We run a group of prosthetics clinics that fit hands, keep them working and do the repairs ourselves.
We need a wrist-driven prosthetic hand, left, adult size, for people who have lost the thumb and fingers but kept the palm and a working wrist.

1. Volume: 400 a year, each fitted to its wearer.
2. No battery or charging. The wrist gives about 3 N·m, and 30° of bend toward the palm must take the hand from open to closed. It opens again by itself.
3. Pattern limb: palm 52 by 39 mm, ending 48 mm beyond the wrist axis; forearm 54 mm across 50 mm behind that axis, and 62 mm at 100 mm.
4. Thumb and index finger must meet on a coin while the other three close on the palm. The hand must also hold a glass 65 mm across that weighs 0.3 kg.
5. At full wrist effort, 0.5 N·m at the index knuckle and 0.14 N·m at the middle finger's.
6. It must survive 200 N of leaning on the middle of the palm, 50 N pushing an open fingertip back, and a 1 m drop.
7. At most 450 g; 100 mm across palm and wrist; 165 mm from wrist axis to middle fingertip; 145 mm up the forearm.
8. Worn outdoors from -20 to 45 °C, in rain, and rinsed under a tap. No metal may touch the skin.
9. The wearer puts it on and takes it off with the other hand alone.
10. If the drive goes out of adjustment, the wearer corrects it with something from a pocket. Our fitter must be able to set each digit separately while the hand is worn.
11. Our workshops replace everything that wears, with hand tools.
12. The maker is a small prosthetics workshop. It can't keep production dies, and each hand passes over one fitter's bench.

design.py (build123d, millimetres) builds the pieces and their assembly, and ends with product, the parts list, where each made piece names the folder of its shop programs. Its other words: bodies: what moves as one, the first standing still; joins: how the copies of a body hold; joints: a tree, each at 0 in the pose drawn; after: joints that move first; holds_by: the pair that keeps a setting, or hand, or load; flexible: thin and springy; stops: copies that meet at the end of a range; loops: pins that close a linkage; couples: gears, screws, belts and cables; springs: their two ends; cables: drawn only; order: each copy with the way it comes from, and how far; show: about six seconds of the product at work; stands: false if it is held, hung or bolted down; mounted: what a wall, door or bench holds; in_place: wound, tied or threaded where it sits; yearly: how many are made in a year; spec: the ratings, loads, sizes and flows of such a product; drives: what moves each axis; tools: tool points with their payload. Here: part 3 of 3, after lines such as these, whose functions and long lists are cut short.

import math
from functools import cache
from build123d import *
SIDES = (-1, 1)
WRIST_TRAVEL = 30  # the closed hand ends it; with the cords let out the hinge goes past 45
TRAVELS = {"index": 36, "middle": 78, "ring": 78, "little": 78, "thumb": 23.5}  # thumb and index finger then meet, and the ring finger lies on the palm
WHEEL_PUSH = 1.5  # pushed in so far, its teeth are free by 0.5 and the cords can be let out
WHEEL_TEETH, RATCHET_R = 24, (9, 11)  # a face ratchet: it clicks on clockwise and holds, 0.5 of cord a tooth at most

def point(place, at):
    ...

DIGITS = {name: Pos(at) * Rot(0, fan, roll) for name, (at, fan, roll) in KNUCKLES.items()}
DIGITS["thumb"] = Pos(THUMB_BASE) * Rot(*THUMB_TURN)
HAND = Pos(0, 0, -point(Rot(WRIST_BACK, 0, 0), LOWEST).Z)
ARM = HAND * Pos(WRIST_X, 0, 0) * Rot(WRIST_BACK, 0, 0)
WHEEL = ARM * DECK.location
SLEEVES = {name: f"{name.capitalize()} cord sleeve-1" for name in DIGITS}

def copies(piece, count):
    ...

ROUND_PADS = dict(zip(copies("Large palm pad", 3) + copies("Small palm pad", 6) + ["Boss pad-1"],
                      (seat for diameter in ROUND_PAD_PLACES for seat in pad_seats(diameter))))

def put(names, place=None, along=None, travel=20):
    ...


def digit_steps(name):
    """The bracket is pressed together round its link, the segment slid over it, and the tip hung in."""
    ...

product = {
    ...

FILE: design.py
    "order": [
        {"group": "hand", "steps": [
            put("Hand body-1"),
            put("Wrist bush-1", HAND, (1, 0, 0)),
            put("Wrist bush-2", HAND, (-1, 0, 0)),
            {"put": list(SLEEVES.values()), "in_place": "threaded"},
            *(put(pad, seat, (0, 0, 1), 8) for pad, seat in ROUND_PADS.items()),
            *(step for name in DIGITS for step in digit_steps(name)),
            {"group": "socket", "steps": [put("Limb socket-1"), put("Insert M4-1", HAND, (0, -1, 0))]},
            put("@socket", HAND, (0, 0, -1), 70),
            put("Heel screw, thread lock-1", HAND, (0, -1, 0))]},
        {"group": "wheel", "steps": [put("Tension wheel-1"), put("Insert M3-9", WHEEL, (0, 0, 1))]},
        {"group": "trim", "steps": [put("Trim bar-1"), put(copies("Trim screw, nylon patch", 5), ARM, (0, 0, -1)),
                                    *(put(pin, ARM, (0, 0, 1)) for pin in copies("Trim pin", 5))]},
        # Each cord has gone in with its digit; its tail is led through the eyelet, tied to its trim pin and laid past the cam
        {"group": "cover", "steps": [put("Forearm cover-1"), put(copies("Insert M3", 8), ARM, (0, -1, 0), 25), put("Cord eyelet-1", ARM, (0, 0, 1)),
                                     put("@wheel", ARM, (0, -1, 0), 30), put("@trim", ARM, (0, -1, 0), 30)]},
        put("Forearm plate-1"),
        *(put(copy, WHEEL, (0, 0, 1), 30) for copy in ("Wheel spring-1", "@cover")),
        {"group": "arch", "steps": [put("Arch-1"), put("Pivot nut-1", ARM, (1, 0, 0)), put("Pivot nut-2", ARM, (-1, 0, 0))]},
        put("@arch", ARM, (0, -1, 0), 30),
        *(put(copies(f"{which} screw, thread lock", count), ARM, (0, -1, 0), 50) for which, count in (("Arch", 2), ("Cover", 4), ("Rear cover", 2))),
        put("Arch padding-1", ARM, (0, -1, 0), 40),
        put(copies("Screw plug", 4), ARM, (0, -1, 0), 40),
        # The bindings are sewn on flat; strap, loop and cuff are sewn together once the strap is through the plate
        *({"put": [copy], "in_place": "wound"} for copy in ("Upper cuff-1", "Lower cuff-1", *copies("Upper binding", 2), *copies("Lower binding", 2))),
        {"put": ["Upper strap-1", "Lower strap-1"], "in_place": "threaded"},
        {"put": copies("Strap loop", 2), "in_place": "threaded"},
        *(put(copy, ARM, (side, 0, 0)) for copy, side in zip(copies("Pivot washer", 2), SIDES)),
        put("@hand", HAND, (0, 0, 1), 40),
        *(put(f"{piece}-{k + 1}", HAND, (side, 0, 0)) for piece in ("Wrist screw, thread lock", "Pivot cap") for k, side in enumerate(SIDES)),
        *(put(copy, ARM, (-side, 0, 0)) for copy, side in zip(copies("Pivot pad", 2), SIDES)),
        *(put(copy, WHEEL, (0, 0, 1)) for copy in ("Tension key-1", "Key screw, thread lock-1")),
    ],
    "show": [
        {"move": {"wrist": WRIST_TRAVEL / 2}, "seconds": 1},
        {"move": {"wrist": 0}, "seconds": 0.7},
        {"move": {"wrist": WRIST_TRAVEL}, "seconds": 1.7},
        {"move": {"wrist": WRIST_TRAVEL}, "seconds": 0.6},
        {"move": {"wrist": 0}, "seconds": 1.3},
        {"move": {"tension.slide": WHEEL_PUSH}, "seconds": 0.2},
        {"move": {"tension.turn": -2 * 360 / WHEEL_TEETH}, "seconds": 0.5},
        {"move": {"tension.slide": 0}, "seconds": 0.2},
    ],
    "tools": [{"on": "Hand body-1", "at": point(HAND, (0, -24, 55)), "payload_kg": 0.3}],
    "spec": {"grams": 410,
             "work": [{"drive": "wrist", "by": "hand", "out": f"{name} knuckle", "travel": TRAVELS[name], "newtons": moment}
                      for name, moment in (("index", 500), ("middle", 140))],
             "loads": [{"joint": "wrist", "newton_metres": 3}],
             "use": "hand-held, worn on the arm, outdoor", "celsius": [-20, 45], "drop_mm": 1000},
    "stands": False,
    "mounted": ["Forearm plate-1"],  # it is strapped to the wearer's forearm, and goes where that goes
}
